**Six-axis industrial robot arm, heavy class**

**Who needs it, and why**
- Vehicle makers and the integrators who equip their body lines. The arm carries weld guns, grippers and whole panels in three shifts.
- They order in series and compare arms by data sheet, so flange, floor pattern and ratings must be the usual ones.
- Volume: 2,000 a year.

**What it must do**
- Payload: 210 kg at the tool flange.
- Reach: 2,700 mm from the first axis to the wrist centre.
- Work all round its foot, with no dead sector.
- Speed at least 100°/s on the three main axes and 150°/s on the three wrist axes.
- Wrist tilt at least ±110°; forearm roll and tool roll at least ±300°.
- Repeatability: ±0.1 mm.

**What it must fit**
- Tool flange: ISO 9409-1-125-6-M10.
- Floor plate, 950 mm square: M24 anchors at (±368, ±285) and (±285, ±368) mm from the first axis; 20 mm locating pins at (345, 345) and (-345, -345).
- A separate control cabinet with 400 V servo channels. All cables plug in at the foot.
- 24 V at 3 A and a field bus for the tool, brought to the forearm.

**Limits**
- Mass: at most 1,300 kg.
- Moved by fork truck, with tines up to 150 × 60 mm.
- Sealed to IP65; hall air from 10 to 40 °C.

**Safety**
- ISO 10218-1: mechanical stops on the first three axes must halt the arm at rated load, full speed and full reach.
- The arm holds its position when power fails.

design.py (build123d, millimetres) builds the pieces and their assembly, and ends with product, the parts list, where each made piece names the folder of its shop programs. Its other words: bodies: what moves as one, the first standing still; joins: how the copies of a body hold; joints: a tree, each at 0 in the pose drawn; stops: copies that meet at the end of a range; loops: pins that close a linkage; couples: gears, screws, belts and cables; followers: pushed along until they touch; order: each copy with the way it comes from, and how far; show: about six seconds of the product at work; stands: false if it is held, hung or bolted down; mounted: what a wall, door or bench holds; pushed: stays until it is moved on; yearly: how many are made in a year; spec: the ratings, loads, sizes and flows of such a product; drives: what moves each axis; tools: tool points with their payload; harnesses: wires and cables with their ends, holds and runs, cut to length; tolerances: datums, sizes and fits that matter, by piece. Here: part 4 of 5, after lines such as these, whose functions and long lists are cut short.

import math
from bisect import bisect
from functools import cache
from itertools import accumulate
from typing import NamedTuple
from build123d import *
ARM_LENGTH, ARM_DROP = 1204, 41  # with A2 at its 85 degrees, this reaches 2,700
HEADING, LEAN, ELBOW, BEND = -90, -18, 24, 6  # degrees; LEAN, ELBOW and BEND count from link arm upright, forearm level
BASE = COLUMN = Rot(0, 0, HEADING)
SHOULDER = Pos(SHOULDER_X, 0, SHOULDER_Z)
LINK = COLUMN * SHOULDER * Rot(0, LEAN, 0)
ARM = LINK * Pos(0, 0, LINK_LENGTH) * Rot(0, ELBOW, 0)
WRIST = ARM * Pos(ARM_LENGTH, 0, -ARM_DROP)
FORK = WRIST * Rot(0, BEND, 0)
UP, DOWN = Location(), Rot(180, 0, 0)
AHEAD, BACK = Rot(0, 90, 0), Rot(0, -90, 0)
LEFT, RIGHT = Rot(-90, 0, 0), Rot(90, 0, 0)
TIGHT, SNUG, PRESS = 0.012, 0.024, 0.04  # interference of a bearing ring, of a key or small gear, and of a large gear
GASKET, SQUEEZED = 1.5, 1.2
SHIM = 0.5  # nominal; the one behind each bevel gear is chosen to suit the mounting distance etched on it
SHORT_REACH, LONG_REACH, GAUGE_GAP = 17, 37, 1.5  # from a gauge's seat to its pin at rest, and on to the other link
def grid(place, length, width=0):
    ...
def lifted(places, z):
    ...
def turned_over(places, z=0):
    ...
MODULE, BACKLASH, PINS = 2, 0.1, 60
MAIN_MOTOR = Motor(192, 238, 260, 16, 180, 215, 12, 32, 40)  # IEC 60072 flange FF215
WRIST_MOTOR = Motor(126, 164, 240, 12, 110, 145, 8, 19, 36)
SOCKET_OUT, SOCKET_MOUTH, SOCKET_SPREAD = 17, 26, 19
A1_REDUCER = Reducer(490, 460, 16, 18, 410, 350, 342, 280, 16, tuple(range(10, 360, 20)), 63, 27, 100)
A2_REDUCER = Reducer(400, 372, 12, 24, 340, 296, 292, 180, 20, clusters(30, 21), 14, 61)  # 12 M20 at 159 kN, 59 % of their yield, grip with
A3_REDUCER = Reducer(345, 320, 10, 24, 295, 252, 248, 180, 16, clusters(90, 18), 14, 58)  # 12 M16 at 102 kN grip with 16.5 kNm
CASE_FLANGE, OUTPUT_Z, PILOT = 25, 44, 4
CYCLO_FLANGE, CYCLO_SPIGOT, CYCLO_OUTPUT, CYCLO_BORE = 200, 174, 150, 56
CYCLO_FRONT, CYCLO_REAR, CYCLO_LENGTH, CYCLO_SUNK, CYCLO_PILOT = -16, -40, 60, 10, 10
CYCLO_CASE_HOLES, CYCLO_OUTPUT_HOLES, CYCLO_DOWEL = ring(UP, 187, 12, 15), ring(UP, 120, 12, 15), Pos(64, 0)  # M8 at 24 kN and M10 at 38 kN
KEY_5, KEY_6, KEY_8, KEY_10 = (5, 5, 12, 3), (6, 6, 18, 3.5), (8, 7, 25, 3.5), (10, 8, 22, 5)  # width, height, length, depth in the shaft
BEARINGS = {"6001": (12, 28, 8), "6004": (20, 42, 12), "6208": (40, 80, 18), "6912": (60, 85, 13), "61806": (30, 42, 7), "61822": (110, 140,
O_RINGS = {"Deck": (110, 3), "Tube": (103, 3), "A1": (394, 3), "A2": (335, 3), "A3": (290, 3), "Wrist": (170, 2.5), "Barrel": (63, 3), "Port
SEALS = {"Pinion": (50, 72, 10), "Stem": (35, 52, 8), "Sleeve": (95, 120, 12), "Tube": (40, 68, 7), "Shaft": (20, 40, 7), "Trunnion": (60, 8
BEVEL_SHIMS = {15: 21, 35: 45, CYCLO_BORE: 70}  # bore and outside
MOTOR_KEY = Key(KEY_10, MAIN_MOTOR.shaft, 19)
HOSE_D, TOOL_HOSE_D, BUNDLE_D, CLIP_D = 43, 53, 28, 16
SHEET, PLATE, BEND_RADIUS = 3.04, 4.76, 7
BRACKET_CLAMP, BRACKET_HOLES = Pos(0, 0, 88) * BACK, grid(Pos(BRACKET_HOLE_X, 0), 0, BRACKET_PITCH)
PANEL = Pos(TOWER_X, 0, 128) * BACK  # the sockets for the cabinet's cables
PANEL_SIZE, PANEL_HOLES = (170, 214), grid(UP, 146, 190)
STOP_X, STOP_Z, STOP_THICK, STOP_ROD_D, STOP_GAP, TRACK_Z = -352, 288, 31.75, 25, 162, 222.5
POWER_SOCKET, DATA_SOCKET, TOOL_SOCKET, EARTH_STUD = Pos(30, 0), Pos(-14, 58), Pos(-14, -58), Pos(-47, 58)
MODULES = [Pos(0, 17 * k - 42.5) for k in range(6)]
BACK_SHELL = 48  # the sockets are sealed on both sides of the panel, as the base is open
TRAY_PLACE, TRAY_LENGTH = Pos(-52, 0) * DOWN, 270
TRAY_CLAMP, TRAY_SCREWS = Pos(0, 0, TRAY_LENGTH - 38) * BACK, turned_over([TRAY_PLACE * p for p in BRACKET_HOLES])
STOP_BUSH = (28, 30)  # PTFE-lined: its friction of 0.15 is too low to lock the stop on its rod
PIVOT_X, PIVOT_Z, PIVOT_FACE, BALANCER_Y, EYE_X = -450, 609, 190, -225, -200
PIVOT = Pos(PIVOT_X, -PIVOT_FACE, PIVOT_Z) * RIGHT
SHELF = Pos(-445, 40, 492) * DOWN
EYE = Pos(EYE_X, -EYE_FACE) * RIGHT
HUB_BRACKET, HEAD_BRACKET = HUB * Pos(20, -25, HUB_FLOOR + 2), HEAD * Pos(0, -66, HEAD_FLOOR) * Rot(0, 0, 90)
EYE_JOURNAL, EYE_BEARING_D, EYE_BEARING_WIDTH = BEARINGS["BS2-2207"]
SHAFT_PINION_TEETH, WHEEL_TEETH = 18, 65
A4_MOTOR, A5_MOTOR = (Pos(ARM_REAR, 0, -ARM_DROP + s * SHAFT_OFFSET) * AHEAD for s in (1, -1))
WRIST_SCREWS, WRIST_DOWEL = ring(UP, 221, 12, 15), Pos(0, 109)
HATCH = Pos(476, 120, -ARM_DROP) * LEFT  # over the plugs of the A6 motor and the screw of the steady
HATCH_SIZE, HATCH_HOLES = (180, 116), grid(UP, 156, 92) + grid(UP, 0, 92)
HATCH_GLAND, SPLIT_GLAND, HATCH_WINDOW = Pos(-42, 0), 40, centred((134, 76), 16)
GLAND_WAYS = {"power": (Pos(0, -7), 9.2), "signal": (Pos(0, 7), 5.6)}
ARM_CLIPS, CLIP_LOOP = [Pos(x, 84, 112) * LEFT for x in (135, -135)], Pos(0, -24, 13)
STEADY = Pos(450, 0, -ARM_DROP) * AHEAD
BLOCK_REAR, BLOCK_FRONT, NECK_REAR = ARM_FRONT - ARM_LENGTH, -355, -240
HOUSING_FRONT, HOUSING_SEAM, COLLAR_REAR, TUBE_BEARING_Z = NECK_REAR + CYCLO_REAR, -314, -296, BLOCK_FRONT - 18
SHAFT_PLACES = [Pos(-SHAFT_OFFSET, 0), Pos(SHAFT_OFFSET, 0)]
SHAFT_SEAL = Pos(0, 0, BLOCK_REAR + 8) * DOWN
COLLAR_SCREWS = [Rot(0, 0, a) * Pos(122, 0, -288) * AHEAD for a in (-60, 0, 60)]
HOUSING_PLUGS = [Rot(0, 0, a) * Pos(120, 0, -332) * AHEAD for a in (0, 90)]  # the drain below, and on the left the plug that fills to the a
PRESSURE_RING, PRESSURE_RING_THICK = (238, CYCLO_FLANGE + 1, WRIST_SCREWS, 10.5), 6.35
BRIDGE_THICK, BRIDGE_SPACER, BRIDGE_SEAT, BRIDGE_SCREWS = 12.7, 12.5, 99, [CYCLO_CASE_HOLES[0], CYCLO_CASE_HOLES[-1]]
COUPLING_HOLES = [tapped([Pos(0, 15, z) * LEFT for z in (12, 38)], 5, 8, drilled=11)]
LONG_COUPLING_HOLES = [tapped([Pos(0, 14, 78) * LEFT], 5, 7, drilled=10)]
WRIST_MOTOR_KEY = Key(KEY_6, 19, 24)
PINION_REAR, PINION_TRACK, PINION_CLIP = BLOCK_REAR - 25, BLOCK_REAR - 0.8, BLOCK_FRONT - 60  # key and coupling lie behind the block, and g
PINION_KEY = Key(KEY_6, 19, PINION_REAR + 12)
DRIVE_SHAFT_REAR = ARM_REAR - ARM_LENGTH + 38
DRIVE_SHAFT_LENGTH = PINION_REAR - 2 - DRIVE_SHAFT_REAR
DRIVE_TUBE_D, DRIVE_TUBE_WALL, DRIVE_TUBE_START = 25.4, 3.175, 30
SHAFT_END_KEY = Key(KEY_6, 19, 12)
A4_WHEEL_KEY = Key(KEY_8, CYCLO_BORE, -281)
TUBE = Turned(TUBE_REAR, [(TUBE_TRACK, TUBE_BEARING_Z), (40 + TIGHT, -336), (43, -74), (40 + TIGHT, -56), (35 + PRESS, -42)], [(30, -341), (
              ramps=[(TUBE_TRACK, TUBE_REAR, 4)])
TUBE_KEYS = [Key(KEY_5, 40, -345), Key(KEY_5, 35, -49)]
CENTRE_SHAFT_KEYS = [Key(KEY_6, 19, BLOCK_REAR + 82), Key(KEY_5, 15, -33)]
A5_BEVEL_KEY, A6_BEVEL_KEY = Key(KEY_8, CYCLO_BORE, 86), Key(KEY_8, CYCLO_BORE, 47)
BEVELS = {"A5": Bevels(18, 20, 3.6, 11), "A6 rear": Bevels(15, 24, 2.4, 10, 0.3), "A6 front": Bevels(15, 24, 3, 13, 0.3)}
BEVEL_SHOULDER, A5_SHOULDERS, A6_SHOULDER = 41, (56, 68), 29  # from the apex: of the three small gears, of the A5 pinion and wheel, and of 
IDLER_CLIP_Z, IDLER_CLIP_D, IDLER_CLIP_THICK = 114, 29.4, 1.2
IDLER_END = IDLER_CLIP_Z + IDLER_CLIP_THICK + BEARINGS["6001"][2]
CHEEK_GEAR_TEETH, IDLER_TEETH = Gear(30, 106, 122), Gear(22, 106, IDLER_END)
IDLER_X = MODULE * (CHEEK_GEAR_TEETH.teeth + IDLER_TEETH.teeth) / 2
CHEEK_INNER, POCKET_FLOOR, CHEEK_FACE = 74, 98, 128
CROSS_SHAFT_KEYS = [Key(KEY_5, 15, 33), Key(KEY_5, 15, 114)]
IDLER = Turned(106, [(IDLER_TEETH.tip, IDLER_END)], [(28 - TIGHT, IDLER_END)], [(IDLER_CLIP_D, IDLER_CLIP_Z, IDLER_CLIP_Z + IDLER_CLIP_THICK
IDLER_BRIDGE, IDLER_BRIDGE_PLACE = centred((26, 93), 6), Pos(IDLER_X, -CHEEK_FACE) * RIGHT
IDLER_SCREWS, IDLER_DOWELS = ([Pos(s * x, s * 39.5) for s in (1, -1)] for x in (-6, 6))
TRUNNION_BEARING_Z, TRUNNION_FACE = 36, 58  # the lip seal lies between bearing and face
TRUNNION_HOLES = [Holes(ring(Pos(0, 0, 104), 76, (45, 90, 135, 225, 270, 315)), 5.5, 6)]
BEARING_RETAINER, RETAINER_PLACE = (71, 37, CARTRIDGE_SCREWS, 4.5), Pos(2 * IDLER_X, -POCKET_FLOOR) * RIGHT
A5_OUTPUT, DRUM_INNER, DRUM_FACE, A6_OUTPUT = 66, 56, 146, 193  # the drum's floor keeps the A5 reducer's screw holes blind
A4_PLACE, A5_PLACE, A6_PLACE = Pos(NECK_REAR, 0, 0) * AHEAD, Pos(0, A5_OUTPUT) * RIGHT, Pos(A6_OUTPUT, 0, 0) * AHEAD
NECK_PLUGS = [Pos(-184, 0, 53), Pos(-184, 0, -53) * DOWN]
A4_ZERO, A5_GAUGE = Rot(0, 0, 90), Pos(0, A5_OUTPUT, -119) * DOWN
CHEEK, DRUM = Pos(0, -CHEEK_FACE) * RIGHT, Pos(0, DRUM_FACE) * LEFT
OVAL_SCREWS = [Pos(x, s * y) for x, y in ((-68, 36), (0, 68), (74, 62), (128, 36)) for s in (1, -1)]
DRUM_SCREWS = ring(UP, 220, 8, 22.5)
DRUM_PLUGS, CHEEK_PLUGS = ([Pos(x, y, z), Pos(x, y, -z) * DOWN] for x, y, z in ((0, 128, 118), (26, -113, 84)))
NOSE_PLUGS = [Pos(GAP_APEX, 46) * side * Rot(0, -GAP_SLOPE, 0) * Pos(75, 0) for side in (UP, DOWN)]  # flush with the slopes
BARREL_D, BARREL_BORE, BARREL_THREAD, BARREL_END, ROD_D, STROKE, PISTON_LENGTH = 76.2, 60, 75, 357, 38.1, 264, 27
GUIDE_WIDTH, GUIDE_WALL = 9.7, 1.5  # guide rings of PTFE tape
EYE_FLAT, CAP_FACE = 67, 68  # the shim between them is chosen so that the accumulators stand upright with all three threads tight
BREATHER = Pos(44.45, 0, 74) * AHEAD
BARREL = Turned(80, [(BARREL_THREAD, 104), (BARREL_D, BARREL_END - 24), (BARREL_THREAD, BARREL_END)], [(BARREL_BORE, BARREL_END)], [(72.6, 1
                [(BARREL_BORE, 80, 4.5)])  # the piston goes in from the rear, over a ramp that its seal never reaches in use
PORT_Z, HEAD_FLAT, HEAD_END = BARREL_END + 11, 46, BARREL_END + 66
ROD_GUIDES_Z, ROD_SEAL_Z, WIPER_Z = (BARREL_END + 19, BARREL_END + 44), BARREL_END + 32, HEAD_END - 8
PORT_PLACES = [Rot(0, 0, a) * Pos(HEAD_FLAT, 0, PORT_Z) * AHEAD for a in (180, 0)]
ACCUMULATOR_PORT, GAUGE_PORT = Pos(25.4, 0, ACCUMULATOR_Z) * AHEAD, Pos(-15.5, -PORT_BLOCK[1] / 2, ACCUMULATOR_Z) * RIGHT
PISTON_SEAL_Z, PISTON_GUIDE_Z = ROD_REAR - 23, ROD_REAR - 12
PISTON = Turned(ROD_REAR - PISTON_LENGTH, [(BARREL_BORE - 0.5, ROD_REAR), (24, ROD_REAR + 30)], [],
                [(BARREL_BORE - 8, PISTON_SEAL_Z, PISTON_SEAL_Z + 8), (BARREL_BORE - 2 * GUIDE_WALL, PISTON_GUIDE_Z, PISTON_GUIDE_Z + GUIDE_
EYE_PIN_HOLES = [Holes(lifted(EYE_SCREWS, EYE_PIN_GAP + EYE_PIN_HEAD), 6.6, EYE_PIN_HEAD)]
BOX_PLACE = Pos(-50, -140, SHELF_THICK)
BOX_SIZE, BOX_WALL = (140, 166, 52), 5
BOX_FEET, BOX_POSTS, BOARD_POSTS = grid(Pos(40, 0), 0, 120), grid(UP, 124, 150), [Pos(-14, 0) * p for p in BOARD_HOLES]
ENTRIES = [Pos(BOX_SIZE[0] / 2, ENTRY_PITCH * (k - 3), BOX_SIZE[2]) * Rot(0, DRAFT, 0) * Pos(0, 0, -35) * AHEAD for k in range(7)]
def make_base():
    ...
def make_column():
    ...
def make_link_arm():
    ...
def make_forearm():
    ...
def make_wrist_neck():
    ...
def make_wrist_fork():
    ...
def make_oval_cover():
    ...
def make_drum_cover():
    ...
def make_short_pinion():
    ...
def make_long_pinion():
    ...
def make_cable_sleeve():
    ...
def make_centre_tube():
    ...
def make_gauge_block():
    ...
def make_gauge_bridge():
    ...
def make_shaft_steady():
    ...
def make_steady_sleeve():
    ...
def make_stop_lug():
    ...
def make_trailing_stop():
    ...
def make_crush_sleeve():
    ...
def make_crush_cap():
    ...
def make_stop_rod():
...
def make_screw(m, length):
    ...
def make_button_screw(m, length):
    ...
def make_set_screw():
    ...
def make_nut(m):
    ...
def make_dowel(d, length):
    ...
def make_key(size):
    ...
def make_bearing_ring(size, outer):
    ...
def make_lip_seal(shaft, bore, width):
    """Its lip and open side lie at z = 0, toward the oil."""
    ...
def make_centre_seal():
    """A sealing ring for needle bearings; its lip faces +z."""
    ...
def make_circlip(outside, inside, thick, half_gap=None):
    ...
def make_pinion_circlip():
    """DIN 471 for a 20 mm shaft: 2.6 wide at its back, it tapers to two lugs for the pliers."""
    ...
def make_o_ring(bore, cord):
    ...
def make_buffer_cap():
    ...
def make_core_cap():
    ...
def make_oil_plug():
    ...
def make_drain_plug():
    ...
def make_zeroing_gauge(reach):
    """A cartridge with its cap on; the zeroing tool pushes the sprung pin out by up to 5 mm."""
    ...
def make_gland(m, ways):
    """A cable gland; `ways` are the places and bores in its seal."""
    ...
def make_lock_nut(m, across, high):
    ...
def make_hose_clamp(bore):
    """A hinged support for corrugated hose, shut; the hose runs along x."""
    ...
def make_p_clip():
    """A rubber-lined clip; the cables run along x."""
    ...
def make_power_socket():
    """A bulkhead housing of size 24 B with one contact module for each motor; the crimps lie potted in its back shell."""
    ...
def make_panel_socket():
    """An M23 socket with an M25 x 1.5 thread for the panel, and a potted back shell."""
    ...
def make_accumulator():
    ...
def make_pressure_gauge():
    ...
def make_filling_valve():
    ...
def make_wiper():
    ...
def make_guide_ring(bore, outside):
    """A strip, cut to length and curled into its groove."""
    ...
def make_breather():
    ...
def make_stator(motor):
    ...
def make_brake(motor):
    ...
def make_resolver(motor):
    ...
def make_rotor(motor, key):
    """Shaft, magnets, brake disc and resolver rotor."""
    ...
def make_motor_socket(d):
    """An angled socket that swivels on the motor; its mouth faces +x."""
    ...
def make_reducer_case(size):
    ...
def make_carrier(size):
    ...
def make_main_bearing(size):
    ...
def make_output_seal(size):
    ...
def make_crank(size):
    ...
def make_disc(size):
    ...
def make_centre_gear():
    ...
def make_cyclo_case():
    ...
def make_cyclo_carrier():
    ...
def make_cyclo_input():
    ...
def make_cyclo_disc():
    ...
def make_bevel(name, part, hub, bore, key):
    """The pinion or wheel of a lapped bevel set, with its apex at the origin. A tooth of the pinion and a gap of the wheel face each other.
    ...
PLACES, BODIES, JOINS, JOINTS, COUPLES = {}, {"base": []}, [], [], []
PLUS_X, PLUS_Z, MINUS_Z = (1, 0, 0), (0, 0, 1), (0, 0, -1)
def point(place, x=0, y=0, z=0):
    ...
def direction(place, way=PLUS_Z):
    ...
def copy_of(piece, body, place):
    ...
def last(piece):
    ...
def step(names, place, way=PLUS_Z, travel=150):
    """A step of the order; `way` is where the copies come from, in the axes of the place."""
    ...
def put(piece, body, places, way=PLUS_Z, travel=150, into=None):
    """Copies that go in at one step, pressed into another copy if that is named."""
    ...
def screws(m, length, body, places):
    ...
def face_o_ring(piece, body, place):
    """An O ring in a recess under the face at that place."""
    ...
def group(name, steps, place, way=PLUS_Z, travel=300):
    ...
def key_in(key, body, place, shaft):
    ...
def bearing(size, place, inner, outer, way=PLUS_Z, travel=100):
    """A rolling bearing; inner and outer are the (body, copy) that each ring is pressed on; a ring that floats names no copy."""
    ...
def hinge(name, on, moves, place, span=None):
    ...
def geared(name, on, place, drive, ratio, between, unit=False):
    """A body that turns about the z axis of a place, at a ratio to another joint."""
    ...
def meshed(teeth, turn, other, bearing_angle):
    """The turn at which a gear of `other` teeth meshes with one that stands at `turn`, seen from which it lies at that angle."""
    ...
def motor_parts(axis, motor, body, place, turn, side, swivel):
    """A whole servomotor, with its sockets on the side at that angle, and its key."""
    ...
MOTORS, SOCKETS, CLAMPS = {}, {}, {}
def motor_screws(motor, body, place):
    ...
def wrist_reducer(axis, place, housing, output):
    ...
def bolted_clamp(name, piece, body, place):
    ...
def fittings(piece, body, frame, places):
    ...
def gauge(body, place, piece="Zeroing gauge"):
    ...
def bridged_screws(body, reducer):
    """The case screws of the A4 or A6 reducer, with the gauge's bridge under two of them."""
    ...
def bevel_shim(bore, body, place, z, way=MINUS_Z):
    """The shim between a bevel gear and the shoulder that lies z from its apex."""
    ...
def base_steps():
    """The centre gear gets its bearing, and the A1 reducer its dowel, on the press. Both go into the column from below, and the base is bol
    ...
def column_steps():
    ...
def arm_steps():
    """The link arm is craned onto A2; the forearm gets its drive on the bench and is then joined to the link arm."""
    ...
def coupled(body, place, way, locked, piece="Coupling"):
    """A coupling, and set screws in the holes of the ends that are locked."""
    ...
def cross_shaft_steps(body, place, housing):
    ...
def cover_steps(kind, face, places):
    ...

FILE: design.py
def wrist_steps():
    """Neck, shafts, A4 reducer, gear case and A6 motor are built on the bench and bolted on; then comes the fork with the A5 and A6 trains."""
    line, cheek, bridge = WRIST * AHEAD, FORK * RIGHT, FORK * IDLER_BRIDGE_PLACE
    a4, a5, a6, front = WRIST * A4_PLACE, WRIST * A5_PLACE, FORK * A6_PLACE, FORK * Pos(2 * IDLER_X, 0)
    hinge("A4", "forearm", "neck", a4, [-350, 350])
    hinge("A5", "neck", "fork", WRIST * LEFT, [-125 - BEND, 125 - BEND])
    hinge("A6", "fork", "flange", a6, [-350, 350])
    spur = WHEEL_TEETH / SHAFT_PINION_TEETH
    a5_bevel, rear_bevel, front_bevel = (pair.wheel / pair.pinion for pair in BEVELS.values())
    idler_turn = meshed(CHEEK_GEAR_TEETH.teeth, 0, IDLER_TEETH.teeth, 0)
    idler, front_shaft = cheek * Pos(IDLER_X, 0) * Rot(0, 0, idler_turn), front * RIGHT * Rot(0, 0, meshed(IDLER_TEETH.teeth, idler_turn, CHEEK_GEAR_TEETH.teeth, 0))
    idler_clip, idler_seats = idler * Pos(0, 0, IDLER_CLIP_Z), (("fork", "Idler pin-1"), ("idler", "Idler-1"))
    geared("A4 rotor", "forearm", ARM * A4_MOTOR, "A4 input", -spur * (PINS - 1) / PINS, ["A4 pinion shaft-1", "A4 wheel-1"])
    geared("A5 tube", "forearm", line * Pos(0, 0, TUBE.start), "A5 input", -a5_bevel, ["A5 bevel pinion-1", "A5 bevel wheel-1"])
    geared("A5 rotor", "forearm", ARM * A5_MOTOR, "A5 tube", -spur, ["A5 pinion shaft-1", "A5 wheel-1"])
    geared("front cross shaft", "fork", front_shaft * Pos(0, 0, 70), "A6 input", -front_bevel * (PINS - 1) / PINS, ["A6 front bevel pinion-1", "A6 front bevel wheel-1"])
    geared("idler", "fork", idler * Pos(0, 0, 114), "front cross shaft", -CHEEK_GEAR_TEETH.teeth / IDLER_TEETH.teeth, ["Idler-1", "Cheek gear-2"])
    geared("rear cross shaft", "fork", cheek * Pos(0, 0, 70), "idler", -IDLER_TEETH.teeth / CHEEK_GEAR_TEETH.teeth, ["Cheek gear-1", "Idler-1"])
    geared("A6 rotor", "forearm", line * Pos(0, 0, BLOCK_REAR), "rear cross shaft", rear_bevel, ["A6 rear bevel pinion-1", "A6 rear bevel wheel-1"])
    shafts = [
        put("A5 tube", "A5 tube", line), bearing("6208", line * Pos(0, 0, -74), ("A5 tube", "A5 tube-1"), ("neck", "Wrist neck-1")),
        put("Needle bearing", "A5 tube", line * Pos(0, 0, -57), into="A5 tube-1"), put("Centre seal", "A5 tube", line * Pos(0, 0, -45), into="A5 tube-1"),
        bevel_shim(35, "A5 tube", line * DOWN, A5_SHOULDERS[0]),
        key_in(TUBE_KEYS[1], "A5 tube", line, "A5 tube-1"), put("A5 bevel pinion", "A5 tube", line * DOWN, MINUS_Z, into="A5 tube-1"),
        *group("centre shaft", [put("Centre shaft", "A6 rotor", line), key_in(CENTRE_SHAFT_KEYS[0], "A6 rotor", line, "Centre shaft-1"),
                                *coupled("A6 rotor", line * Pos(0, 0, BLOCK_REAR + 5), MINUS_Z, LONG_COUPLING_HOLES[0].places, "Long coupling")], line, MINUS_Z, 400),
        bevel_shim(15, "A6 rotor", line * DOWN, BEVEL_SHOULDER), key_in(CENTRE_SHAFT_KEYS[1], "A6 rotor", line, "Centre shaft-1"),
        put("A6 rear bevel pinion", "A6 rotor", line * DOWN, MINUS_Z, into="Centre shaft-1"),
    ]
    bearing_block = [put("Bearing block", "forearm", line), put("Tube seal", "forearm", line * Pos(0, 0, TUBE_BEARING_Z - 1) * DOWN, into="Bearing block-1"),
                     bearing("6208", line * Pos(0, 0, TUBE_BEARING_Z), ("A5 tube", "A5 tube-1"), ("forearm", "Bearing block-1"))]
    for axis in ("A4", "A5"):
        body, place, pinion = f"{axis} rotor", shaft_line(axis), f"{axis} pinion shaft"
        seats = (body, pinion + "-1"), ("forearm", "Bearing block-1")
        bench = [put(pinion, body, place), put("Shim ring", "forearm", place * Pos(0, 0, BLOCK_FRONT - 1), MINUS_Z),
                 bearing("6004", place * Pos(0, 0, BLOCK_FRONT - 13), *seats, MINUS_Z), put("Bearing spacer", body, place * Pos(0, 0, BLOCK_FRONT - 48), MINUS_Z),
                 bearing("6004", place * Pos(0, 0, BLOCK_FRONT - 60), *seats, MINUS_Z), put("Circlip 20", body, place * Pos(0, 0, PINION_CLIP - 1.2), MINUS_Z, 60)]
        bearing_block += [*group(pinion, bench, line), put("Shaft seal", "forearm", place * SHAFT_SEAL, travel=50, into="Bearing block-1"),
                          key_in(PINION_KEY, body, place, pinion + "-1"), *coupled(body, place * Pos(0, 0, PINION_REAR - 26), MINUS_Z, COUPLING_HOLES[0].places[1:])]
    bearing_block += [put("Dowel 6", "forearm", line * WRIST_DOWEL * Pos(0, 0, z - 8), way, into="Bearing block-1") for z, way in ((BLOCK_FRONT, PLUS_Z), (BLOCK_REAR, MINUS_Z))]
    a6_motor = line * Pos(0, 0, BLOCK_REAR)

    def carrier_screws(place, body, length=65):
        return screws(10, length, body, turned_over([place * p for p in CYCLO_OUTPUT_HOLES], CYCLO_SUNK - CYCLO_LENGTH))

    def keyed(piece, body, place, key, way, shoulder=None):
        steps = [put(piece, body, place, into=last("Wrist reducer input")), *([bevel_shim(CYCLO_BORE, body, place, shoulder, PLUS_Z)] if shoulder else []), key_in(key, body, place, piece + "-1")]
        return group(piece, steps, place, way)

    def reducer_on_fork():
        steps = wrist_reducer("A5", a5, "fork", "neck")
        PLACES["Wrist reducer case"][-1] = FORK * A5_PLACE
        return steps

    rear_half = [
        put("Wrist neck", "neck", WRIST), *group("shafts", shafts, line, MINUS_Z),
        bearing("6912", WRIST * RIGHT * Pos(0, 0, TRUNNION_BEARING_Z), ("fork", "Trunnion-1"), ("neck", "Wrist neck-1")),
        put("Trunnion seal", "neck", WRIST * RIGHT * Pos(0, 0, TRUNNION_FACE - SEALS["Trunnion"][2]), into="Wrist neck-1"),
        put("Dowel 6", "neck", a4 * CYCLO_DOWEL * Pos(0, 0, -8), MINUS_Z, into="Wrist neck-1"),
        *group("A4 reducer", [put("Wrist housing", "forearm", line), *wrist_reducer("A4", a4, "forearm", "neck"),
                              put("Pressure ring", "forearm", line * Pos(0, 0, HOUSING_FRONT)), *bridged_screws("forearm", a4 * A4_ZERO)], line, MINUS_Z),
        carrier_screws(a4, "neck"), *keyed("A4 wheel", "A4 input", line, A4_WHEEL_KEY, MINUS_Z),
        key_in(TUBE_KEYS[0], "A5 tube", line, "A5 tube-1"), put("A5 wheel", "A5 tube", line, MINUS_Z, into="A5 tube-1"),
        *group("bearing block", bearing_block, line, MINUS_Z),
        *group("A6 drive", motor_parts("A6", WRIST_MOTOR, "forearm", a6_motor, 0, 90, 0), line, MINUS_Z), motor_screws(WRIST_MOTOR, "forearm", a6_motor),
    ]
    JOINS.append(["A6 rear bevel wheel-1", "Cross shaft-1", "press"])
    return [
        *group("wrist", rear_half, line, travel=400), screws(10, 180, "forearm", lifted([line * p for p in WRIST_SCREWS], HOUSING_FRONT + PRESSURE_RING_THICK)),
        {"put": [copy_of("Wrist fork", "fork", FORK)], "path": [direction(FORK, (0, A5_OUTPUT + PILOT + 1 - DRUM_INNER, 0)), direction(FORK, (300, 0, 0))]},
        # The rear A6 wheel goes in through the drum, past both pinions, and is backed by a mandrel while its shaft is pressed home.
        {"put": [copy_of("A6 rear bevel wheel", "rear cross shaft", cheek)], "path": [direction(WRIST, way) for way in ((0, -2, 0), (12, 0, 0), (0, 220, 0))]},
        *group("trunnion", [put("Trunnion", "fork", cheek, into="Wrist fork-1"), *group("rear cross shaft", cross_shaft_steps("rear cross shaft", cheek, "Trunnion-1"), cheek),
                            put("Circlip 42", "fork", cheek * Pos(0, 0, POCKET_FLOOR), travel=30)], cheek),
        screws(5, 16, "fork", [cheek * p for p in TRUNNION_HOLES[0].places]),
        *group("A5 reducer", [*reducer_on_fork(), put("Dowel 6", "neck", a5 * CYCLO_DOWEL * Pos(0, 0, -8), into=last("Wrist reducer carrier")),
                              *keyed("A5 bevel wheel", "A5 input", WRIST * LEFT, A5_BEVEL_KEY, MINUS_Z, A5_SHOULDERS[1])], a5, MINUS_Z),
        screws(8, 40, "fork", turned_over([FORK * A5_PLACE * p for p in CYCLO_CASE_HOLES], CYCLO_REAR)), carrier_screws(a5, "neck"),
        *group("cartridge", [put("Bearing cartridge", "fork", front * RIGHT), *group("front cross shaft", cross_shaft_steps("front cross shaft", front_shaft, "Bearing cartridge-1"), cheek),
                             put("A6 front bevel pinion", "front cross shaft", front_shaft, MINUS_Z, into="Cross shaft-2")], cheek),
        put("Bearing retainer", "fork", FORK * RETAINER_PLACE), screws(4, 16, "fork", lifted([FORK * RETAINER_PLACE * p for p in BEARING_RETAINER[2]], SHEET)),
        put("Cheek gear", "rear cross shaft", cheek, into="Cross shaft-1"), put("Cheek gear", "front cross shaft", front_shaft, into="Cross shaft-2"),
        put("Idler pin", "fork", idler, into="Wrist fork-1"),
        *group("idler", [put("Idler", "idler", idler), put("Circlip 28", "idler", idler_clip, travel=30), bearing("6001", idler * Pos(0, 0, IDLER.start), *idler_seats, MINUS_Z),
                         put("Idler shim", "fork", idler_clip, travel=30), bearing("6001", idler_clip * Pos(0, 0, IDLER_CLIP_THICK), *idler_seats)], cheek),
        put("Circlip 12", "fork", idler * Pos(0, 0, IDLER_END), travel=20), put("Dowel 6", "fork", lifted([bridge * p for p in IDLER_DOWELS], -10.5), into="Wrist fork-1"),
        put("Idler bridge", "fork", bridge, into="Idler pin-1"), screws(5, 16, "fork", lifted([bridge * p for p in IDLER_SCREWS], PLATE)),
        *group("A6 reducer", [*wrist_reducer("A6", a6, "fork", "flange"), *keyed("A6 front bevel wheel", "A6 input", front * AHEAD, A6_BEVEL_KEY, MINUS_Z, A6_SHOULDER),
                              *group("flange", [put("Tool flange", "flange", FORK * AHEAD), put("Dowel 6", "flange", a6 * CYCLO_DOWEL * Pos(0, 0, -8), MINUS_Z, into="Tool flange-1")], a6),
                              carrier_screws(a6, "flange", 60)], a6),
        *bridged_screws("fork", a6),
        *cover_steps("Oval", FORK * CHEEK, OVAL_SCREWS), *cover_steps("Drum", FORK * DRUM, DRUM_SCREWS),
        *fittings("Oil plug", "neck", WRIST, NECK_PLUGS), *fittings("Oil plug", "fork", FORK, DRUM_PLUGS + CHEEK_PLUGS), *fittings("Oil plug", "forearm", line, HOUSING_PLUGS),
        *fittings("Drain plug", "fork", FORK, NOSE_PLUGS), gauge("fork", FORK * A5_GAUGE),
    ]


def shaft_turn(axis):
    return meshed(WHEEL_TEETH, 0, SHAFT_PINION_TEETH, 180 if axis == "A4" else 0)


def shaft_line(axis):
    return WRIST * AHEAD * SHAFT_PLACES[axis == "A5"] * Rot(0, 0, shaft_turn(axis))

def wrist_on_arm_steps():
    line, steps = WRIST * AHEAD, wrist_steps()
    for half in (line, line * Rot(0, 0, 180)):
        steps += [put("Collar half", "forearm", half, PLUS_X), *fittings("Collar screw", "forearm", half, lifted(COLLAR_SCREWS, 0.17))]
    for axis, motor in (("A4", ARM * A4_MOTOR), ("A5", ARM * A5_MOTOR)):
        body, shaft = f"{axis} rotor", shaft_line(axis) * Pos(0, 0, DRIVE_SHAFT_REAR)
        keyed = [put("Drive tube", body, shaft * Pos(0, 0, DRIVE_TUBE_START))]
        for end in (shaft, shaft * Pos(0, 0, DRIVE_SHAFT_LENGTH) * DOWN):
            keyed += [put("Shaft end", body, end, MINUS_Z), key_in(SHAFT_END_KEY, body, end, last("Shaft end"))]
            JOINS.append([last("Shaft end"), last("Drive tube"), "weld"])
        journal = shaft_line(axis) * Pos(0, 0, STEADY.position.X - ARM_LENGTH - BEARINGS["61806"][2] / 2)
        keyed += [put("Steady sleeve", body, journal, travel=350), bearing("61806", journal, (body, last("Steady sleeve")), ("forearm", None), travel=350)]
        JOINS.append([last("Steady sleeve"), last("Drive tube"), "glue"])
        sleeve, set_screws = coupled(body, shaft * Pos(0, 0, -25), PLUS_Z, COUPLING_HOLES[0].places)
        bench = [*motor_parts(axis, WRIST_MOTOR, "forearm", motor, shaft_turn(axis), 90, 180), sleeve, *group(f"{axis} shaft", keyed, shaft), set_screws]
        steps += [*group(f"{axis} drive", bench, motor, MINUS_Z, 1100), motor_screws(WRIST_MOTOR, "forearm", motor)]
    return steps


def guide_ring(part, body, place, z):
    return {"put": [copy_of(f"{part} guide ring", body, place * Pos(0, 0, z) * Rot(0, 0, 90))], "in_place": "wound"}


def counterbalance_steps():
    eye = (SHOULDER * Rot(0, LEAN, 0) * Pos(EYE_X, 0)).position - Vector(PIVOT_X, 0, PIVOT_Z)
    swing = COLUMN * Pos(PIVOT_X, BALANCER_Y, PIVOT_Z) * Rot(0, -math.degrees(math.atan2(eye.Z, eye.X)), 0)
    barrel, pivot = swing * AHEAD, COLUMN * PIVOT
    rod_eye, pin = barrel * Pos(0, 0, eye.length), swing * Pos(eye.length, 0) * LEFT
    inward = BARREL.start - PISTON.start - eye.length
    hinge("cylinder swing", "column", "cylinder", swing * LEFT)
    JOINTS.append({"name": "rod stroke", "type": "slide", "on": "cylinder", "moves": "rod", "at": point(barrel, z=PORT_Z), "axis": direction(barrel), "range": [inward, inward + STROKE]})
    piston = [put("Piston rod", "rod", rod_eye), put("Piston", "rod", rod_eye, MINUS_Z), put("Piston seal", "rod", rod_eye * Pos(0, 0, PISTON_SEAL_Z), MINUS_Z),
              guide_ring("Piston", "rod", rod_eye, PISTON_GUIDE_Z)]
    cylinder = [
        put("Cylinder head", "cylinder", barrel), put("Rod seal", "cylinder", barrel * Pos(0, 0, ROD_SEAL_Z)),
        *(guide_ring("Rod", "cylinder", barrel, z) for z in ROD_GUIDES_Z), put("Wiper", "cylinder", barrel * Pos(0, 0, WIPER_Z)),
        face_o_ring("Barrel O ring", "cylinder", barrel * Pos(0, 0, BARREL_END) * DOWN), put("Barrel", "cylinder", barrel, MINUS_Z, 300),
        *group("piston", piston, barrel, MINUS_Z, 500), put("Cylinder cap", "cylinder", barrel, MINUS_Z), put("Breather", "cylinder", barrel * BREATHER),
        put("Eye shim", "cylinder", barrel * Pos(0, 0, EYE_FLAT), MINUS_Z), put("Cylinder eye", "cylinder", swing * RIGHT, (-1, 0, 0)),
        bearing("5010", swing * RIGHT * Pos(0, 0, -20), ("column", "Rear pin-1"), ("cylinder", "Cylinder eye-1")),
        put("Rod stud", "rod", rod_eye), *group("rod eye", [put("Rod eye", "rod", pin), bearing("BS2-2207", pin * Pos(0, 0, -EYE_BEARING_WIDTH / 2), ("link arm", None), ("rod", "Rod eye-1"))], barrel),
    ]
    for place, fitting in zip(PORT_PLACES, ("Pressure gauge", "Filling valve")):
        seat = barrel * place
        cylinder += [put("Port O ring", "cylinder", seat * Pos(0, 0, 0.95)), put("Port block", "cylinder", seat), screws(8, 70, "cylinder", grid(seat * Pos(0, 0, 60), 0, 42)),
                     put("Accumulator", "cylinder", seat * ACCUMULATOR_PORT, travel=20), put(fitting, "cylinder", seat * GAUGE_PORT)]
    return [
        put("Rear pin", "column", pivot, into="Column-1"), put("Eye spacer", "link arm", LINK * EYE), {"group": "counterbalance", "steps": cylinder},
        step(["@counterbalance"], pivot, travel=300) | {"turn": {"at": point(swing), "axis": direction(swing * LEFT), "angle": 10}},
        put("Retainer", "column", pivot * Pos(0, 0, 55)), screws(12, 35, "column", [pivot * Pos(0, 0, 61)]),
        put("Eye pin", "link arm", LINK * EYE), screws(6, 16, "link arm", [LINK * EYE * p for p in EYE_PIN_HOLES[0].places]),
    ]


def panel_steps():
    """The panel belongs to the cable set: its sockets are wired and potted, and its earth wire and clamp fixed, on the bench. The set is drawn in from here, plugs first."""
    panel = BASE * PANEL
    outside, tray = panel * Pos(0, 0, PLATE), panel * TRAY_PLACE
    connectors = [
        put("Connector panel", "base", panel), put("Power socket", "base", outside * POWER_SOCKET), screws(4, 16, "base", grid(outside * POWER_SOCKET * Pos(0, 0, 5), 32, 130)),
        put("Nut M4", "base", grid(panel * POWER_SOCKET * DOWN, 32, 130)),
        put("Panel socket", "base", [outside * DATA_SOCKET, outside * TOOL_SOCKET]), put("Socket nut", "base", [panel * DATA_SOCKET * DOWN, panel * TOOL_SOCKET * DOWN]),
        screws(8, 25, "base", [panel * EARTH_STUD * DOWN]), put("Nut M8", "base", outside * EARTH_STUD),
        put("Washer M8", "base", outside * EARTH_STUD * Pos(0, 0, 6.8)), put("Nut M8", "base", outside * EARTH_STUD * Pos(0, 0, 8.4)),
        put("Cable tray", "base", tray), screws(6, 16, "base", [outside * p for p in TRAY_SCREWS]), put("Nut M6", "base", lifted([tray * p for p in BRACKET_HOLES], PLATE), travel=12),
        *bolted_clamp("base", "Cable clamp", "base", tray * TRAY_CLAMP * Pos(0, 0, -PLATE) * DOWN),
    ]
    return [*group("connectors", connectors, panel), screws(6, 12, "base", [outside * p for p in PANEL_HOLES])]


def closing_steps():
    """Hatch and converter box are shut once the harness is plugged in."""
    hatch, rim = ARM * HATCH * Pos(0, 0, SQUEEZED), COLUMN * SHELF * BOX_PLACE * Pos(0, 0, BOX_SIZE[2])
    cover = [put("Hatch cover", "forearm", hatch), put("Split gland", "forearm", hatch * HATCH_GLAND * Pos(0, 0, SHEET)), put("Gland nut", "forearm", hatch * HATCH_GLAND * DOWN * Rot(0, 0, 30))]
    return [
        put("Hatch gasket", "forearm", ARM * HATCH, travel=30), *group("hatch", cover, hatch, travel=30), screws(6, 12, "forearm", lifted([hatch * p for p in HATCH_HOLES], SHEET)),
        put("Box gasket", "column", rim, travel=30), put("Box lid", "column", rim * Pos(0, 0, SQUEEZED), travel=30),
        screws(4, 12, "column", lifted([rim * p for p in BOX_POSTS], SQUEEZED + SHEET)),
    ]


ORDER = [*base_steps(), *column_steps(), *arm_steps(), *wrist_on_arm_steps(), *counterbalance_steps(), *panel_steps(), *closing_steps()]


# ================================================================ harness
# The controller stands in a cabinet of its own; all cables end at the sockets of the base.
#   400 V servo channels A1 to A3, 17 A at rated torque (53 A peak), and A4 to A6, 7 A (22 A): power socket, one module and one lead of six single cores a motor.
#   The bundle twists over 560 mm along A1, by 330 degrees a metre: its loose cores bear 800, and its two thin data cables 370.
#   A1 bears no weight, so the bundle never carries the rated currents of all axes at once.
#   Earth: 16 mm2 from the cabinet to the M8 stud of the base; from there a wire to the link arm; column and forearm by the earth cores of their motors.
#   24 V brake outputs, 1.2 A (A1 to A3) and 0.7 A (A4 to A6): two cores of each motor lead. The brakes close without power.
#   24 V, 0.3 A, and the RS-422 link: data socket and data cable to the converter board, which makes 6.5 V, 5 V and 3.3 V behind its 0.5 A fuse.
#   Resolver and winding thermistor of each motor: one screened cable of four twisted pairs to its socket on the converter board, which reads each pair as a difference.
#   Screens: each is clamped all round in its plug's metal shell and in its EMC gland; the seats of glands, box and shelf are masked from paint, so they earth to the column.
#   24 V, 4 A, and the field bus for a tool: tool socket, through the second hose, to the forearm.
#   Emergency stop, gate and enabling switch act in the cabinet, on two channels: they cut the servo channels and the brake outputs.
MAIN_AXES, WRIST_AXES = ("A1", "A2", "A3"), ("A4", "A5", "A6")
BOX_CABLES = (*MAIN_AXES, *WRIST_AXES, "data")
PAIR_COLOURS = ("white", "brown", "green", "yellow", "grey", "pink", "blue", "red")


def signal_nets(name):
    """The nets of a plug of the converter, from pin 1 on; each two are a twisted pair."""
    return ("+24V", "GND", "TX_P", "TX_N", "RX_P", "RX_N") if name == "data" else ("EXC_P", "EXC_N", *(f"{wave}_{name}_{end}" for wave in ("SIN", "COS") for end in ("HI", "LO")), f"TEMP_{name}", "GND")


def cable(kind, d, start, end, nets, colours, amps):
    return {"kind": kind, "d": d, "from": start, "to": end, "cores": [[net, str(k), str(k), colour, a] for k, (net, colour, a) in enumerate(zip(nets, colours, amps), 1)]}


def harness_cables():
    return [
        *(cable("8x0.14 screened robot cable", 5.4, f"{axis} input", f"{axis} signal", signal_nets(axis), PAIR_COLOURS, [0.05] * 8) for axis in MAIN_AXES + WRIST_AXES),
        cable("6x0.14 screened robot cable", 5.4, "data socket", "data input", signal_nets("data"), PAIR_COLOURS, (0.3, 0.3, 0.02, 0.02, 0.02, 0.02)),
        cable("4x0.14 screened robot cable, violet", 4.8, "bus socket", "tool bus", ("BUS_TX_P", "BUS_TX_N", "BUS_RX_P", "BUS_RX_N"), PAIR_COLOURS, [0.02] * 4),
    ]


def cores(start, end, nets, kinds, amps):
    return [[net, f"{start}.{k}", f"{end}.{k}", kind, a] for k, (net, kind, a) in enumerate(zip(nets, kinds, amps), 1)]


def harness_wires():
    wires = [["PE_LINK", "base earth.1", "link earth.1", "4 mm2 green-yellow flex"]]
    for axes, size, motor, brake in ((MAIN_AXES, 4, 17, 1.2), (WRIST_AXES, 1, 7, 0.7)):
        kinds = [f"{mm2} mm2 {colour} flex 600 V" for mm2, colour in zip((size, size, size, 1, 1, size), ("black", "brown", "green-yellow", "red", "white", "grey"))]
        for axis in axes:
            wires += cores(f"{axis} module", f"{axis} power", [f"{net}_{axis}" for net in ("U", "V", "PE", "BRAKE", "BRAKE0", "W")], kinds, (motor, motor, 0, brake, brake, motor))
    kinds = [f"0.75 mm2 {colour} flex" for colour in ("brown", "blue", "black", "white", "green-yellow")]
    return wires + cores("tool socket", "tool supply", ("US1", "US1_0V", "US2", "US2_0V", "PE_TOOL"), kinds, (4, 4, 4, 4, 0))


def screw_at(place):
    return next(f"{piece}-{k}" for piece, places in PLACES.items() for k, p in enumerate(places, 1) if piece.startswith("Screw") and (p.position - place.position).length < 0.01)


def harness_ends():
    inside = BASE * PANEL * Pos(0, 0, PLATE - BACK_SHELL)

    def potted(copy, place, pitch):
        return {"on": copy, "by": "mould", "at": point(place), "out": direction(place, MINUS_Z), "row": direction(place, PLUS_X), "pitch": pitch, "after": copy}

    ends = {f"{axis} module": potted("Power socket-1", inside * POWER_SOCKET * module, 5) for module, axis in zip(MODULES, MAIN_AXES + WRIST_AXES)}
    ends["data socket"] = potted("Panel socket-1", inside * DATA_SOCKET, 3)
    ends |= {name: potted("Panel socket-2", inside * TOOL_SOCKET * Pos(0, y), 3) for name, y in (("tool socket", -5), ("bus socket", 5))}
    for (axis, part), (copy, place) in SOCKETS.items():
        ends[f"{axis} {part}"] = {"on": copy, "by": "M23 6" if part == "power" else "M17 8", "at": point(place, SOCKET_MOUTH, 0, SOCKET_OUT), "out": direction(place, PLUS_X),
                                  "keyed": "marked, and cut to length"}
    ends |= {f"{name} input": {"board": "Converter board-1", "ref": f"J{k}", "fitted_in_place": True, "keyed": "each faces its own gland"} for k, name in enumerate(BOX_CABLES, 1)}
    stud, bracket = BASE * PANEL * EARTH_STUD * DOWN, LINK * HUB_BRACKET * BRACKET_HOLES[1] * Pos(0, 0, PLATE)
    for name, m, place, out in (("base earth", 8, stud, (0.45, 0.89, 0)), ("link earth", 6, bracket, (0, 1, 0))):
        ends[name] = {"on": screw_at(place), "by": f"ring M{m}", "at": point(place), "out": direction(place, out), "row": direction(place)}
    for name, x, z in (("tool supply", 440, 140), ("tool bus", 400, 160)):
        ends[name] = {"by": "open", "body": "forearm", "at": point(ARM, x, 215, z), "out": direction(ARM, (0, -1, 0))}
    return ends


def breakout(frame, at, along):
    return {"at": point(frame, *at), "along": direction(frame, along)}


def harness_holds():
    holds = dict(CLAMPS)
    for k, (name, entry) in enumerate(zip(BOX_CABLES, ENTRIES), 1):
        holds[f"{name} gland"] = {"by": f"Gland M12-{k}", **breakout(COLUMN * SHELF * BOX_PLACE * entry, (0, 0, 7), PLUS_Z)}
    for name, (way, _) in GLAND_WAYS.items():
        holds[f"{name} hatch"] = {"by": "Split gland-1", **breakout(ARM * HATCH * HATCH_GLAND * way, (0, 0, SQUEEZED + 9), PLUS_Z), "after": "@hatch"}
    for k, (name, clip) in enumerate(zip(("front", "rear"), ARM_CLIPS), 1):
        holds[f"{name} clip"] = {"by": f"P clip-{k}", **breakout(ARM * clip * CLIP_LOOP, (0, 0, 0), PLUS_X)}
    return holds | {
        "column fork": breakout(COLUMN, (25, 85, 730), (0.5, 0.8, -0.35)),
        "rear fork": breakout(COLUMN, (-315, 30, 545), MINUS_Z),
        "box fan": breakout(COLUMN, (-310, 110, 405), (0, 1, 0)),
    }


def led(frame, *spots):
    return [point(frame, *spot) for spot in spots]


def covered(cover, *via):
    return {"via": list(via), "cover": cover}


def harness_runs():
    """Each run with its free length, and the points that the fitter leads it through."""
    hose, tool_hose = "conduit 32", "conduit 40"
    return [
        *(covered("sleeve", f"{axis} module", 205, "base") for axis in MAIN_AXES + WRIST_AXES), *([f"{name} socket", 205, "base"] for name in ("data", "bus")),
        covered("sleeve", "tool socket", 205, "base"), ["base earth", 265, "base"], ["hub", 135, "link earth"],
        covered("braid", "base", 810, *led(COLUMN, (-60, 0, 90), (30, 0, 80), (20, 0, 190), (0, 0, 400)), "column"),
        covered("braid", "column", 135, *led(COLUMN, (5, 22, 730)), "column fork"),
        covered("sleeve", "column fork", 465, *led(COLUMN, (70, 150, 660), (62, 160, 520), (0, 162, 480)), "A1 power"),
        ["column fork", 455, *led(COLUMN, (50, 175, 660), (30, 195, 520), (-35, 195, 485)), "A1 signal"],
        covered("sleeve", "column fork", 305, *led(COLUMN, (100, 150, 680), (185, 165, 656)), "A2 power"),
        ["column fork", 300, *led(COLUMN, (100, 155, 704), (190, 175, 694)), "A2 signal"],
        covered("braid", "column", 490, *led(COLUMN, (-50, 0, 750), (-160, 5, 750), (-280, 20, 670)), "rear fork"),
        covered("ties", "rear fork", 190, *led(COLUMN, (-325, 50, 440)), "box fan"),
        *(["box fan", 250 - 17 * k, *led(COLUMN, (-335, point(SHELF * BOX_PLACE * entry)[1] + 10, 435)), f"{name} gland", 51, f"{name} input"]
          for k, (name, entry) in enumerate(zip(BOX_CABLES, ENTRIES))),
        covered("braid", "rear fork", 275, *led(COLUMN, (-365, 32, 455)), "shelf"),
        covered("sleeve", "rear fork", 295, *led(COLUMN, (-365, -20, 450)), "tool shelf"),
        covered(hose, "shelf", 1680, *led(COLUMN, (-650, -60, 440), (-640, -250, 400), (-480, -390, 380), (-200, -450, 420), (150, -460, 560), (320, -380, 640)), "hub"),
        covered("braid", "hub", 1230, *led(LINK, (-22, -135, 30), (-10, -180, 130), (0, -230, 500), (0, -205, 930)), "head"),
        covered(hose, "head", 900, *led(LINK, (10, -410, 1045), (220, -410, 1120), (380, -180, 1150)), "arm"),
        covered(tool_hose, "tool shelf", 1840, *led(COLUMN, (-620, -110, 455), (-610, -260, 490), (-440, -360, 520), (-100, -385, 560), (200, -370, 660)), "link low"),
        covered(tool_hose, "link low", 443, "link high"),
        covered(tool_hose, "link high", 1280, *led(LINK, (20, -400, 870), (280, -480, 1000), (500, -270, 1040)), "tool arm"),
        covered("white sleeve", "tool arm", 235, "tool supply"), ["tool arm", 235, "tool bus"],
        covered("sleeve", "arm", 350, *led(ARM, (245, 100, 165), (150, 175, 140)), "A3 power"),
        ["arm", 365, *led(ARM, (245, 115, 135), (155, 195, 95)), "A3 signal"],
        covered("braid", "arm", 225, *led(ARM, (245, 75, 145)), "front clip", 280, "rear clip"),
        covered("sleeve", "rear clip", 205, *led(ARM, (-225, 100, 100)), "A4 power"),
        ["rear clip", 240, *led(ARM, (-215, 110, 75)), "A4 signal"],
        covered("sleeve", "rear clip", 360, *led(ARM, (-215, 128, 70), (-225, 115, -40)), "A5 power"),
        ["rear clip", 410, *led(ARM, (-195, 115, 60), (-215, 100, -100)), "A5 signal"],
        ["arm", 490, *led(ARM, (290, 150, 120), (410, 220, 10)), "signal hatch", 89, *led(ARM, (440, 88, -56)), "A6 signal"],
        covered("sleeve", "arm", 440, *led(ARM, (300, 140, 125), (410, 200, 30)), "power hatch", 84, *led(ARM, (440, 88, -26)), "A6 power"),
    ]


HARNESSES = [{"name": "Cable set", "after": "@connectors", "ends": harness_ends(), "holds": harness_holds(), "runs": harness_runs(), "cables": harness_cables(), "wires": harness_wires()}]


def placed(piece, shape):
    return [place * Part(shape.solids()) for place in PLACES[piece]]


if __name__ == "__main__":
    assembly = Compound(children=[
        *placed("A1 reducer case", make_reducer_case(A1_REDUCER)),  # A1 reducer case
        *placed("A1 reducer carrier", make_carrier(A1_REDUCER)),  # A1 reducer carrier
        *placed("A1 reducer seal", make_output_seal(A1_REDUCER)),  # A1 reducer seal
        *placed("A1 main bearing", make_main_bearing(A1_REDUCER)),  # A1 main bearing
        *placed("A1 crank", make_crank(A1_REDUCER)),  # A1 crank
        *placed("A1 disc", make_disc(A1_REDUCER)),  # A1 disc
        *placed("A1 centre gear", make_centre_gear()),  # A1 centre gear
        *placed("Column", make_column()),  # Column
        *placed("Sleeve seal", make_lip_seal(*SEALS["Sleeve"])),  # Sleeve seal
        *placed("A1 O ring", make_o_ring(*O_RINGS["A1"])),  # A1 O ring
        *placed("Stop lug", make_stop_lug()),  # Stop lug
        *placed("Base", make_base()),  # Base
        *placed("Deck O ring", make_o_ring(*O_RINGS["Deck"])),  # Deck O ring
        *placed("Centre tube", make_centre_tube()),  # Centre tube
        *placed("Tube O ring", make_o_ring(*O_RINGS["Tube"])),  # Tube O ring
        *placed("Cable sleeve", make_cable_sleeve()),  # Cable sleeve
        *placed("Washer M6", tube(18, 6.4, 0, 1.6)),  # Washer M6
        *placed("Connector panel", make_connector_panel()),  # Connector panel
        *placed("Power socket", make_power_socket()),  # Power socket
        *placed("Panel socket", make_panel_socket()),  # Panel socket
        *placed("Socket nut", make_lock_nut(25, 30, 5)),  # Socket nut
        *placed("Washer M8", tube(16, 8.4, 0, 1.6)),  # Washer M8
        *placed("Cable tray", make_cable_tray()),  # Cable tray
        *placed("Cable clamp", make_hose_clamp(BUNDLE_D)),  # Cable clamp
        *placed("Trailing stop", make_trailing_stop()),  # Trailing stop
        *placed("Stop bush", tube(STOP_BUSH[0], STOP_ROD_D + 0.04, 0, STOP_BUSH[1])),  # Stop bush
        *placed("Crush sleeve", make_crush_sleeve()),  # Crush sleeve
        *placed("Crush cap", make_crush_cap()),  # Crush cap
        *placed("Stop rod", make_stop_rod()),  # Stop rod
        *placed("Tower lid", make_tower_lid()),  # Tower lid
        *placed("Gauge block", make_gauge_block()),  # Gauge block
        *placed("Gauge bridge", make_gauge_bridge()),  # Gauge bridge
        *placed("Bridge spacer", tube(12, 8.4, 0, BRIDGE_SPACER)),  # Bridge spacer
        *placed("Zeroing gauge", make_zeroing_gauge(LONG_REACH)),  # Zeroing gauge
        *placed("Short zeroing gauge", make_zeroing_gauge(SHORT_REACH)),  # Short zeroing gauge
        *placed("Drain plug", make_drain_plug()),  # Drain plug
        *placed("Pinion seal", make_lip_seal(*SEALS["Pinion"])),  # Pinion seal
        *placed("Main motor stator", make_stator(MAIN_MOTOR)),  # Main motor stator
        *placed("Main motor brake", make_brake(MAIN_MOTOR)),  # Main motor brake
        *placed("Main motor resolver", make_resolver(MAIN_MOTOR)),  # Main motor resolver
        *placed("Main motor rotor", make_rotor(MAIN_MOTOR, MOTOR_KEY)),  # Main motor rotor
        *placed("Main motor power socket", make_motor_socket(26)),  # Main motor power socket
        *placed("Main motor signal socket", make_motor_socket(20)),  # Main motor signal socket
        *placed("Short pinion", make_short_pinion()),  # Short pinion
        *placed("Bonded seal M8", tube(14, 8.7, 0, 1)),  # Bonded seal M8
        *placed("A2 reducer case", make_reducer_case(A2_REDUCER)),  # A2 reducer case
        *placed("A2 reducer carrier", make_carrier(A2_REDUCER)),  # A2 reducer carrier
        *placed("A2 reducer seal", make_output_seal(A2_REDUCER)),  # A2 reducer seal
        *placed("A2 main bearing", make_main_bearing(A2_REDUCER)),  # A2 main bearing
        *placed("A2 crank", make_crank(A2_REDUCER)),  # A2 crank
        *placed("A2 disc", make_disc(A2_REDUCER)),  # A2 disc
        *placed("A2 O ring", make_o_ring(*O_RINGS["A2"])),  # A2 O ring
        *placed("Shoulder buffer", make_shoulder_buffer()),  # Shoulder buffer
        *placed("Elbow buffer", make_elbow_buffer()),  # Elbow buffer
        *placed("Thread lock screw", make_button_screw(10, 16)),  # Thread lock screw
        *placed("Buffer cap", make_buffer_cap()),  # Buffer cap
        *placed("Oil plug", make_oil_plug()),  # Oil plug
        *placed("Shelf", make_shelf()),  # Shelf
        *placed("Tool hose clamp", make_hose_clamp(TOOL_HOSE_D)),  # Tool hose clamp
        *placed("Hose clamp", make_hose_clamp(HOSE_D)),  # Hose clamp
        *placed("Converter box", make_converter_box()),  # Converter box
        *placed("Gland M12", make_gland(12, [(UP, 5.6)])),  # Gland M12
        *placed("Converter board", make_converter_board()),  # Converter board
        *placed("Bonded seal M6", tube(11, 6.7, 0, 1)),  # Bonded seal M6
        *placed("Forearm", make_forearm()),  # Forearm
        *placed("Core cap", make_core_cap()),  # Core cap
        *placed("Shaft steady", make_shaft_steady()),  # Shaft steady
        *placed("Steady sleeve", make_steady_sleeve()),  # Steady sleeve
        *placed("Stem seal", make_lip_seal(*SEALS["Stem"])),  # Stem seal
        *placed("A3 reducer case", make_reducer_case(A3_REDUCER)),  # A3 reducer case
        *placed("A3 reducer carrier", make_carrier(A3_REDUCER)),  # A3 reducer carrier
        *placed("A3 reducer seal", make_output_seal(A3_REDUCER)),  # A3 reducer seal
        *placed("A3 main bearing", make_main_bearing(A3_REDUCER)),  # A3 main bearing
        *placed("A3 crank", make_crank(A3_REDUCER)),  # A3 crank
        *placed("A3 disc", make_disc(A3_REDUCER)),  # A3 disc
        *placed("A3 O ring", make_o_ring(*O_RINGS["A3"])),  # A3 O ring
        *placed("Long pinion", make_long_pinion()),  # Long pinion
        *placed("P clip", make_p_clip()),  # P clip
        *placed("Link arm", make_link_arm()),  # Link arm
        *placed("Hose bracket", make_hose_bracket()),  # Hose bracket
        *placed("A5 tube", make_a5_tube()),  # A5 tube
        *placed("Needle bearing", tube(23, 17.02, 0, 12)),  # Needle bearing
        *placed("Centre seal", make_centre_seal()),  # Centre seal
        *placed("Tube seal", make_lip_seal(*SEALS["Tube"])),  # Tube seal
        *placed("Bevel shim 15", tube(BEVEL_SHIMS[15], 15.1, 0, SHIM)),  # Bevel shim 15
        *placed("Bevel shim 35", tube(BEVEL_SHIMS[35], 35.1, 0, SHIM)),  # Bevel shim 35
        *placed("Bevel shim 56", tube(BEVEL_SHIMS[56], 56.1, 0, SHIM)),  # Bevel shim 56
        *placed("A5 bevel pinion", make_bevel("A5", "pinion", [(50, A5_SHOULDERS[0] - SHIM)], 35, TUBE_KEYS[1])),  # A5 bevel pinion
        *placed("Centre shaft", make_centre_shaft()),  # Centre shaft
        *placed("Long coupling", make_long_coupling()),  # Long coupling
        *placed("Set screw", make_set_screw()),  # Set screw
        *placed("A6 rear bevel pinion", make_bevel("A6 rear", "pinion", [(26, BEVEL_SHOULDER - SHIM)], 15, CENTRE_SHAFT_KEYS[1])),  # A6 rear bevel pinion
        *placed("Bearing block", make_bearing_block()),  # Bearing block
        *placed("A4 pinion shaft", make_a4_pinion_shaft()),  # A4 pinion shaft
        *placed("Shim ring", tube(47, 37, 0, 1)),  # Shim ring
        *placed("Bearing spacer", make_bearing_spacer()),  # Bearing spacer
        *placed("Circlip 20", make_pinion_circlip()),  # Circlip 20
        *placed("Shaft seal", make_lip_seal(*SEALS["Shaft"])),  # Shaft seal
        *placed("Coupling", make_coupling()),  # Coupling
        *placed("A5 pinion shaft", make_a5_pinion_shaft()),  # A5 pinion shaft
        *placed("Wrist neck", make_wrist_neck()),  # Wrist neck
        *placed("Wrist housing", make_wrist_housing()),  # Wrist housing
        *placed("Pressure ring", make_pressure_ring()),  # Pressure ring
        *placed("Wrist reducer case", make_cyclo_case()),  # Wrist reducer case

        *placed("Wrist reducer carrier", make_cyclo_carrier()),  # Wrist reducer carrier
        *placed("Wrist reducer input", make_cyclo_input()),  # Wrist reducer input
        *placed("Wrist reducer disc", make_cyclo_disc()),  # Wrist reducer disc
        *placed("Wrist O ring", make_o_ring(*O_RINGS["Wrist"])),  # Wrist O ring
        *placed("A4 wheel", make_a4_wheel()),  # A4 wheel
        *placed("A5 wheel", make_a5_wheel()),  # A5 wheel
        *placed("Wrist motor stator", make_stator(WRIST_MOTOR)),  # Wrist motor stator
        *placed("Wrist motor brake", make_brake(WRIST_MOTOR)),  # Wrist motor brake
        *placed("Wrist motor resolver", make_resolver(WRIST_MOTOR)),  # Wrist motor resolver
        *placed("Wrist motor rotor", make_rotor(WRIST_MOTOR, WRIST_MOTOR_KEY)),  # Wrist motor rotor
        *placed("Wrist motor power socket", make_motor_socket(26)),  # Wrist motor power socket
        *placed("Wrist motor signal socket", make_motor_socket(20)),  # Wrist motor signal socket
        *placed("Wrist fork", make_wrist_fork()),  # Wrist fork
        *placed("A5 bevel wheel", make_bevel("A5", "wheel", [(64, A5_SHOULDERS[1] - SHIM), (CYCLO_BORE + PRESS, 104)], 30, A5_BEVEL_KEY)),  # A5 bevel wheel
        *placed("Trunnion", make_trunnion()),  # Trunnion
        *placed("Trunnion seal", make_lip_seal(*SEALS["Trunnion"])),  # Trunnion seal
        *placed("Cross shaft", make_cross_shaft()),  # Cross shaft
        *placed("A6 rear bevel wheel", make_bevel("A6 rear", "wheel", [(26, BEVEL_SHOULDER - SHIM)], 15, CROSS_SHAFT_KEYS[0])),  # A6 rear bevel wheel
        *placed("Circlip 42", make_circlip(44.5, 36.3, 1.75)),  # Circlip 42
        *placed("Bearing cartridge", make_bearing_cartridge()),  # Bearing cartridge
        *placed("A6 front bevel pinion", make_bevel("A6 front", "pinion", [(30, BEVEL_SHOULDER - SHIM)], 15, CROSS_SHAFT_KEYS[0])),  # A6 front bevel pinion
        *placed("Bearing retainer", make_bearing_retainer()),  # Bearing retainer
        *placed("Cheek gear", make_cheek_gear()),  # Cheek gear
        *placed("Idler pin", make_idler_pin()),  # Idler pin
        *placed("Idler", make_idler()),  # Idler
        *placed("Circlip 28", make_circlip(IDLER_CLIP_D, 23.6, IDLER_CLIP_THICK)),  # Circlip 28
        *placed("Idler shim", tube(16, 12, 0, IDLER_CLIP_THICK)),  # Idler shim
        *placed("Circlip 12", make_circlip(15.7, 11.5, 1)),  # Circlip 12
        *placed("Idler bridge", make_idler_bridge()),  # Idler bridge
        *placed("A6 front bevel wheel", make_bevel("A6 front", "wheel", [(65, A6_SHOULDER - SHIM), (CYCLO_BORE + PRESS, 65)], 20, A6_BEVEL_KEY)),  # A6 front bevel wheel
        *placed("Tool flange", make_tool_flange()),  # Tool flange
        *placed("Oval gasket", make_oval_gasket()),  # Oval gasket
        *placed("Oval cover", make_oval_cover()),  # Oval cover
        *placed("Drum gasket", make_drum_gasket()),  # Drum gasket
        *placed("Drum cover", make_drum_cover()),  # Drum cover
        *placed("Collar half", make_collar_half()),  # Collar half
        *placed("Collar screw", make_button_screw(5, 10)),  # Collar screw
        *placed("Drive tube", make_drive_tube()),  # Drive tube
        *placed("Shaft end", make_shaft_end()),  # Shaft end
        *placed("Piston rod", make_piston_rod()),  # Piston rod
        *placed("Piston", make_piston()),  # Piston
        *placed("Piston seal", tube(BARREL_BORE + 1.3, BARREL_BORE - 8, 0.8, 7.2)),  # Piston seal
        *placed("Cylinder head", make_cylinder_head()),  # Cylinder head
        *placed("Rod seal", tube(46, ROD_D - 1.3, 0.8, 7.2)),  # Rod seal
        *placed("Piston guide ring", make_guide_ring(BARREL_BORE - 2 * GUIDE_WALL, BARREL_BORE - 0.08)),  # Piston guide ring
        *placed("Rod guide ring", make_guide_ring(ROD_D + 0.1, ROD_D + 2 * GUIDE_WALL)),  # Rod guide ring
        *placed("Wiper", make_wiper()),  # Wiper
        *placed("Breather", make_breather()),  # Breather
        *placed("Eye shim", tube(35, 24.1, 0, CAP_FACE - EYE_FLAT)),  # Eye shim
        *placed("Barrel O ring", make_o_ring(*O_RINGS["Barrel"])),  # Barrel O ring
        *placed("Barrel", make_barrel()),  # Barrel
        *placed("Cylinder cap", make_cylinder_cap()),  # Cylinder cap
        *placed("Cylinder eye", make_cylinder_eye()),  # Cylinder eye
        *placed("Rod eye", make_rod_eye()),  # Rod eye
        *placed("Rod stud", make_rod_stud()),  # Rod stud
        *placed("Eye spacer", make_eye_spacer()),  # Eye spacer
        *placed("Port O ring", make_o_ring(*O_RINGS["Port"])),  # Port O ring
        *placed("Port block", make_port_block()),  # Port block
        *placed("Accumulator", make_accumulator()),  # Accumulator
        *placed("Pressure gauge", make_pressure_gauge()),  # Pressure gauge
        *placed("Filling valve", make_filling_valve()),  # Filling valve
        *placed("Rear pin", make_rear_pin()),  # Rear pin
        *placed("Retainer", make_retainer()),  # Retainer
        *placed("Eye pin", make_eye_pin()),  # Eye pin
        *placed("Hatch cover", make_hatch_cover()),  # Hatch cover
        *placed("Split gland", make_gland(SPLIT_GLAND, GLAND_WAYS.values())),  # Split gland
        *placed("Gland nut", make_lock_nut(SPLIT_GLAND, 46, 4.5)),  # Gland nut
        *placed("Hatch gasket", make_hatch_gasket()),  # Hatch gasket
        *placed("Box gasket", make_box_gasket()),  # Box gasket
        *placed("Box lid", make_box_lid()),  # Box lid
        *placed("Bearing 5010 inner", make_bearing_ring("5010", outer=False)),  # Bearing 5010 inner
        *placed("Bearing 5010 outer", make_bearing_ring("5010", outer=True)),  # Bearing 5010 outer
        *placed("Bearing 6001 inner", make_bearing_ring("6001", outer=False)),  # Bearing 6001 inner
        *placed("Bearing 6001 outer", make_bearing_ring("6001", outer=True)),  # Bearing 6001 outer
        *placed("Bearing 6004 inner", make_bearing_ring("6004", outer=False)),  # Bearing 6004 inner
        *placed("Bearing 6004 outer", make_bearing_ring("6004", outer=True)),  # Bearing 6004 outer
        *placed("Bearing 6208 inner", make_bearing_ring("6208", outer=False)),  # Bearing 6208 inner
        *placed("Bearing 6208 outer", make_bearing_ring("6208", outer=True)),  # Bearing 6208 outer
        *placed("Bearing 6912 inner", make_bearing_ring("6912", outer=False)),  # Bearing 6912 inner
        *placed("Bearing 6912 outer", make_bearing_ring("6912", outer=True)),  # Bearing 6912 outer
        *placed("Bearing 61822 inner", make_bearing_ring("61822", outer=False)),  # Bearing 61822 inner
        *placed("Bearing 61822 outer", make_bearing_ring("61822", outer=True)),  # Bearing 61822 outer
        *placed("Bearing 61806 inner", make_bearing_ring("61806", outer=False)),  # Bearing 61806 inner
        *placed("Bearing 61806 outer", make_bearing_ring("61806", outer=True)),  # Bearing 61806 outer
        *placed("Bearing BS2-2207 inner", make_bearing_ring("BS2-2207", outer=False)),  # Bearing BS2-2207 inner
        *placed("Bearing BS2-2207 outer", make_bearing_ring("BS2-2207", outer=True)),  # Bearing BS2-2207 outer
        *placed("Dowel 6", make_dowel(6, 16)),  # Dowel 6
        *placed("Long dowel 6", make_dowel(6, 40)),  # Long dowel 6
        *placed("Dowel 10", make_dowel(10, 24)),  # Dowel 10
        *placed("Key 5", make_key(KEY_5)),  # Key 5
        *placed("Key 6", make_key(KEY_6)),  # Key 6
        *placed("Key 8", make_key(KEY_8)),  # Key 8
        *placed("Key 10", make_key(KEY_10)),  # Key 10
        *placed("Nut M4", make_nut(4)),  # Nut M4
        *placed("Nut M6", make_nut(6)),  # Nut M6
        *placed("Nut M8", make_nut(8)),  # Nut M8
        *placed("Screw M3x6", make_screw(3, 6)),  # Screw M3x6
        *placed("Screw M4x12", make_screw(4, 12)),  # Screw M4x12
        *placed("Screw M4x16", make_screw(4, 16)),  # Screw M4x16
        *placed("Screw M5x16", make_screw(5, 16)),  # Screw M5x16
        *placed("Screw M6x10", make_screw(6, 10)),  # Screw M6x10
        *placed("Screw M6x12", make_screw(6, 12)),  # Screw M6x12
        *placed("Screw M6x16", make_screw(6, 16)),  # Screw M6x16
        *placed("Screw M6x20", make_screw(6, 20)),  # Screw M6x20
        *placed("Screw M6x25", make_screw(6, 25)),  # Screw M6x25
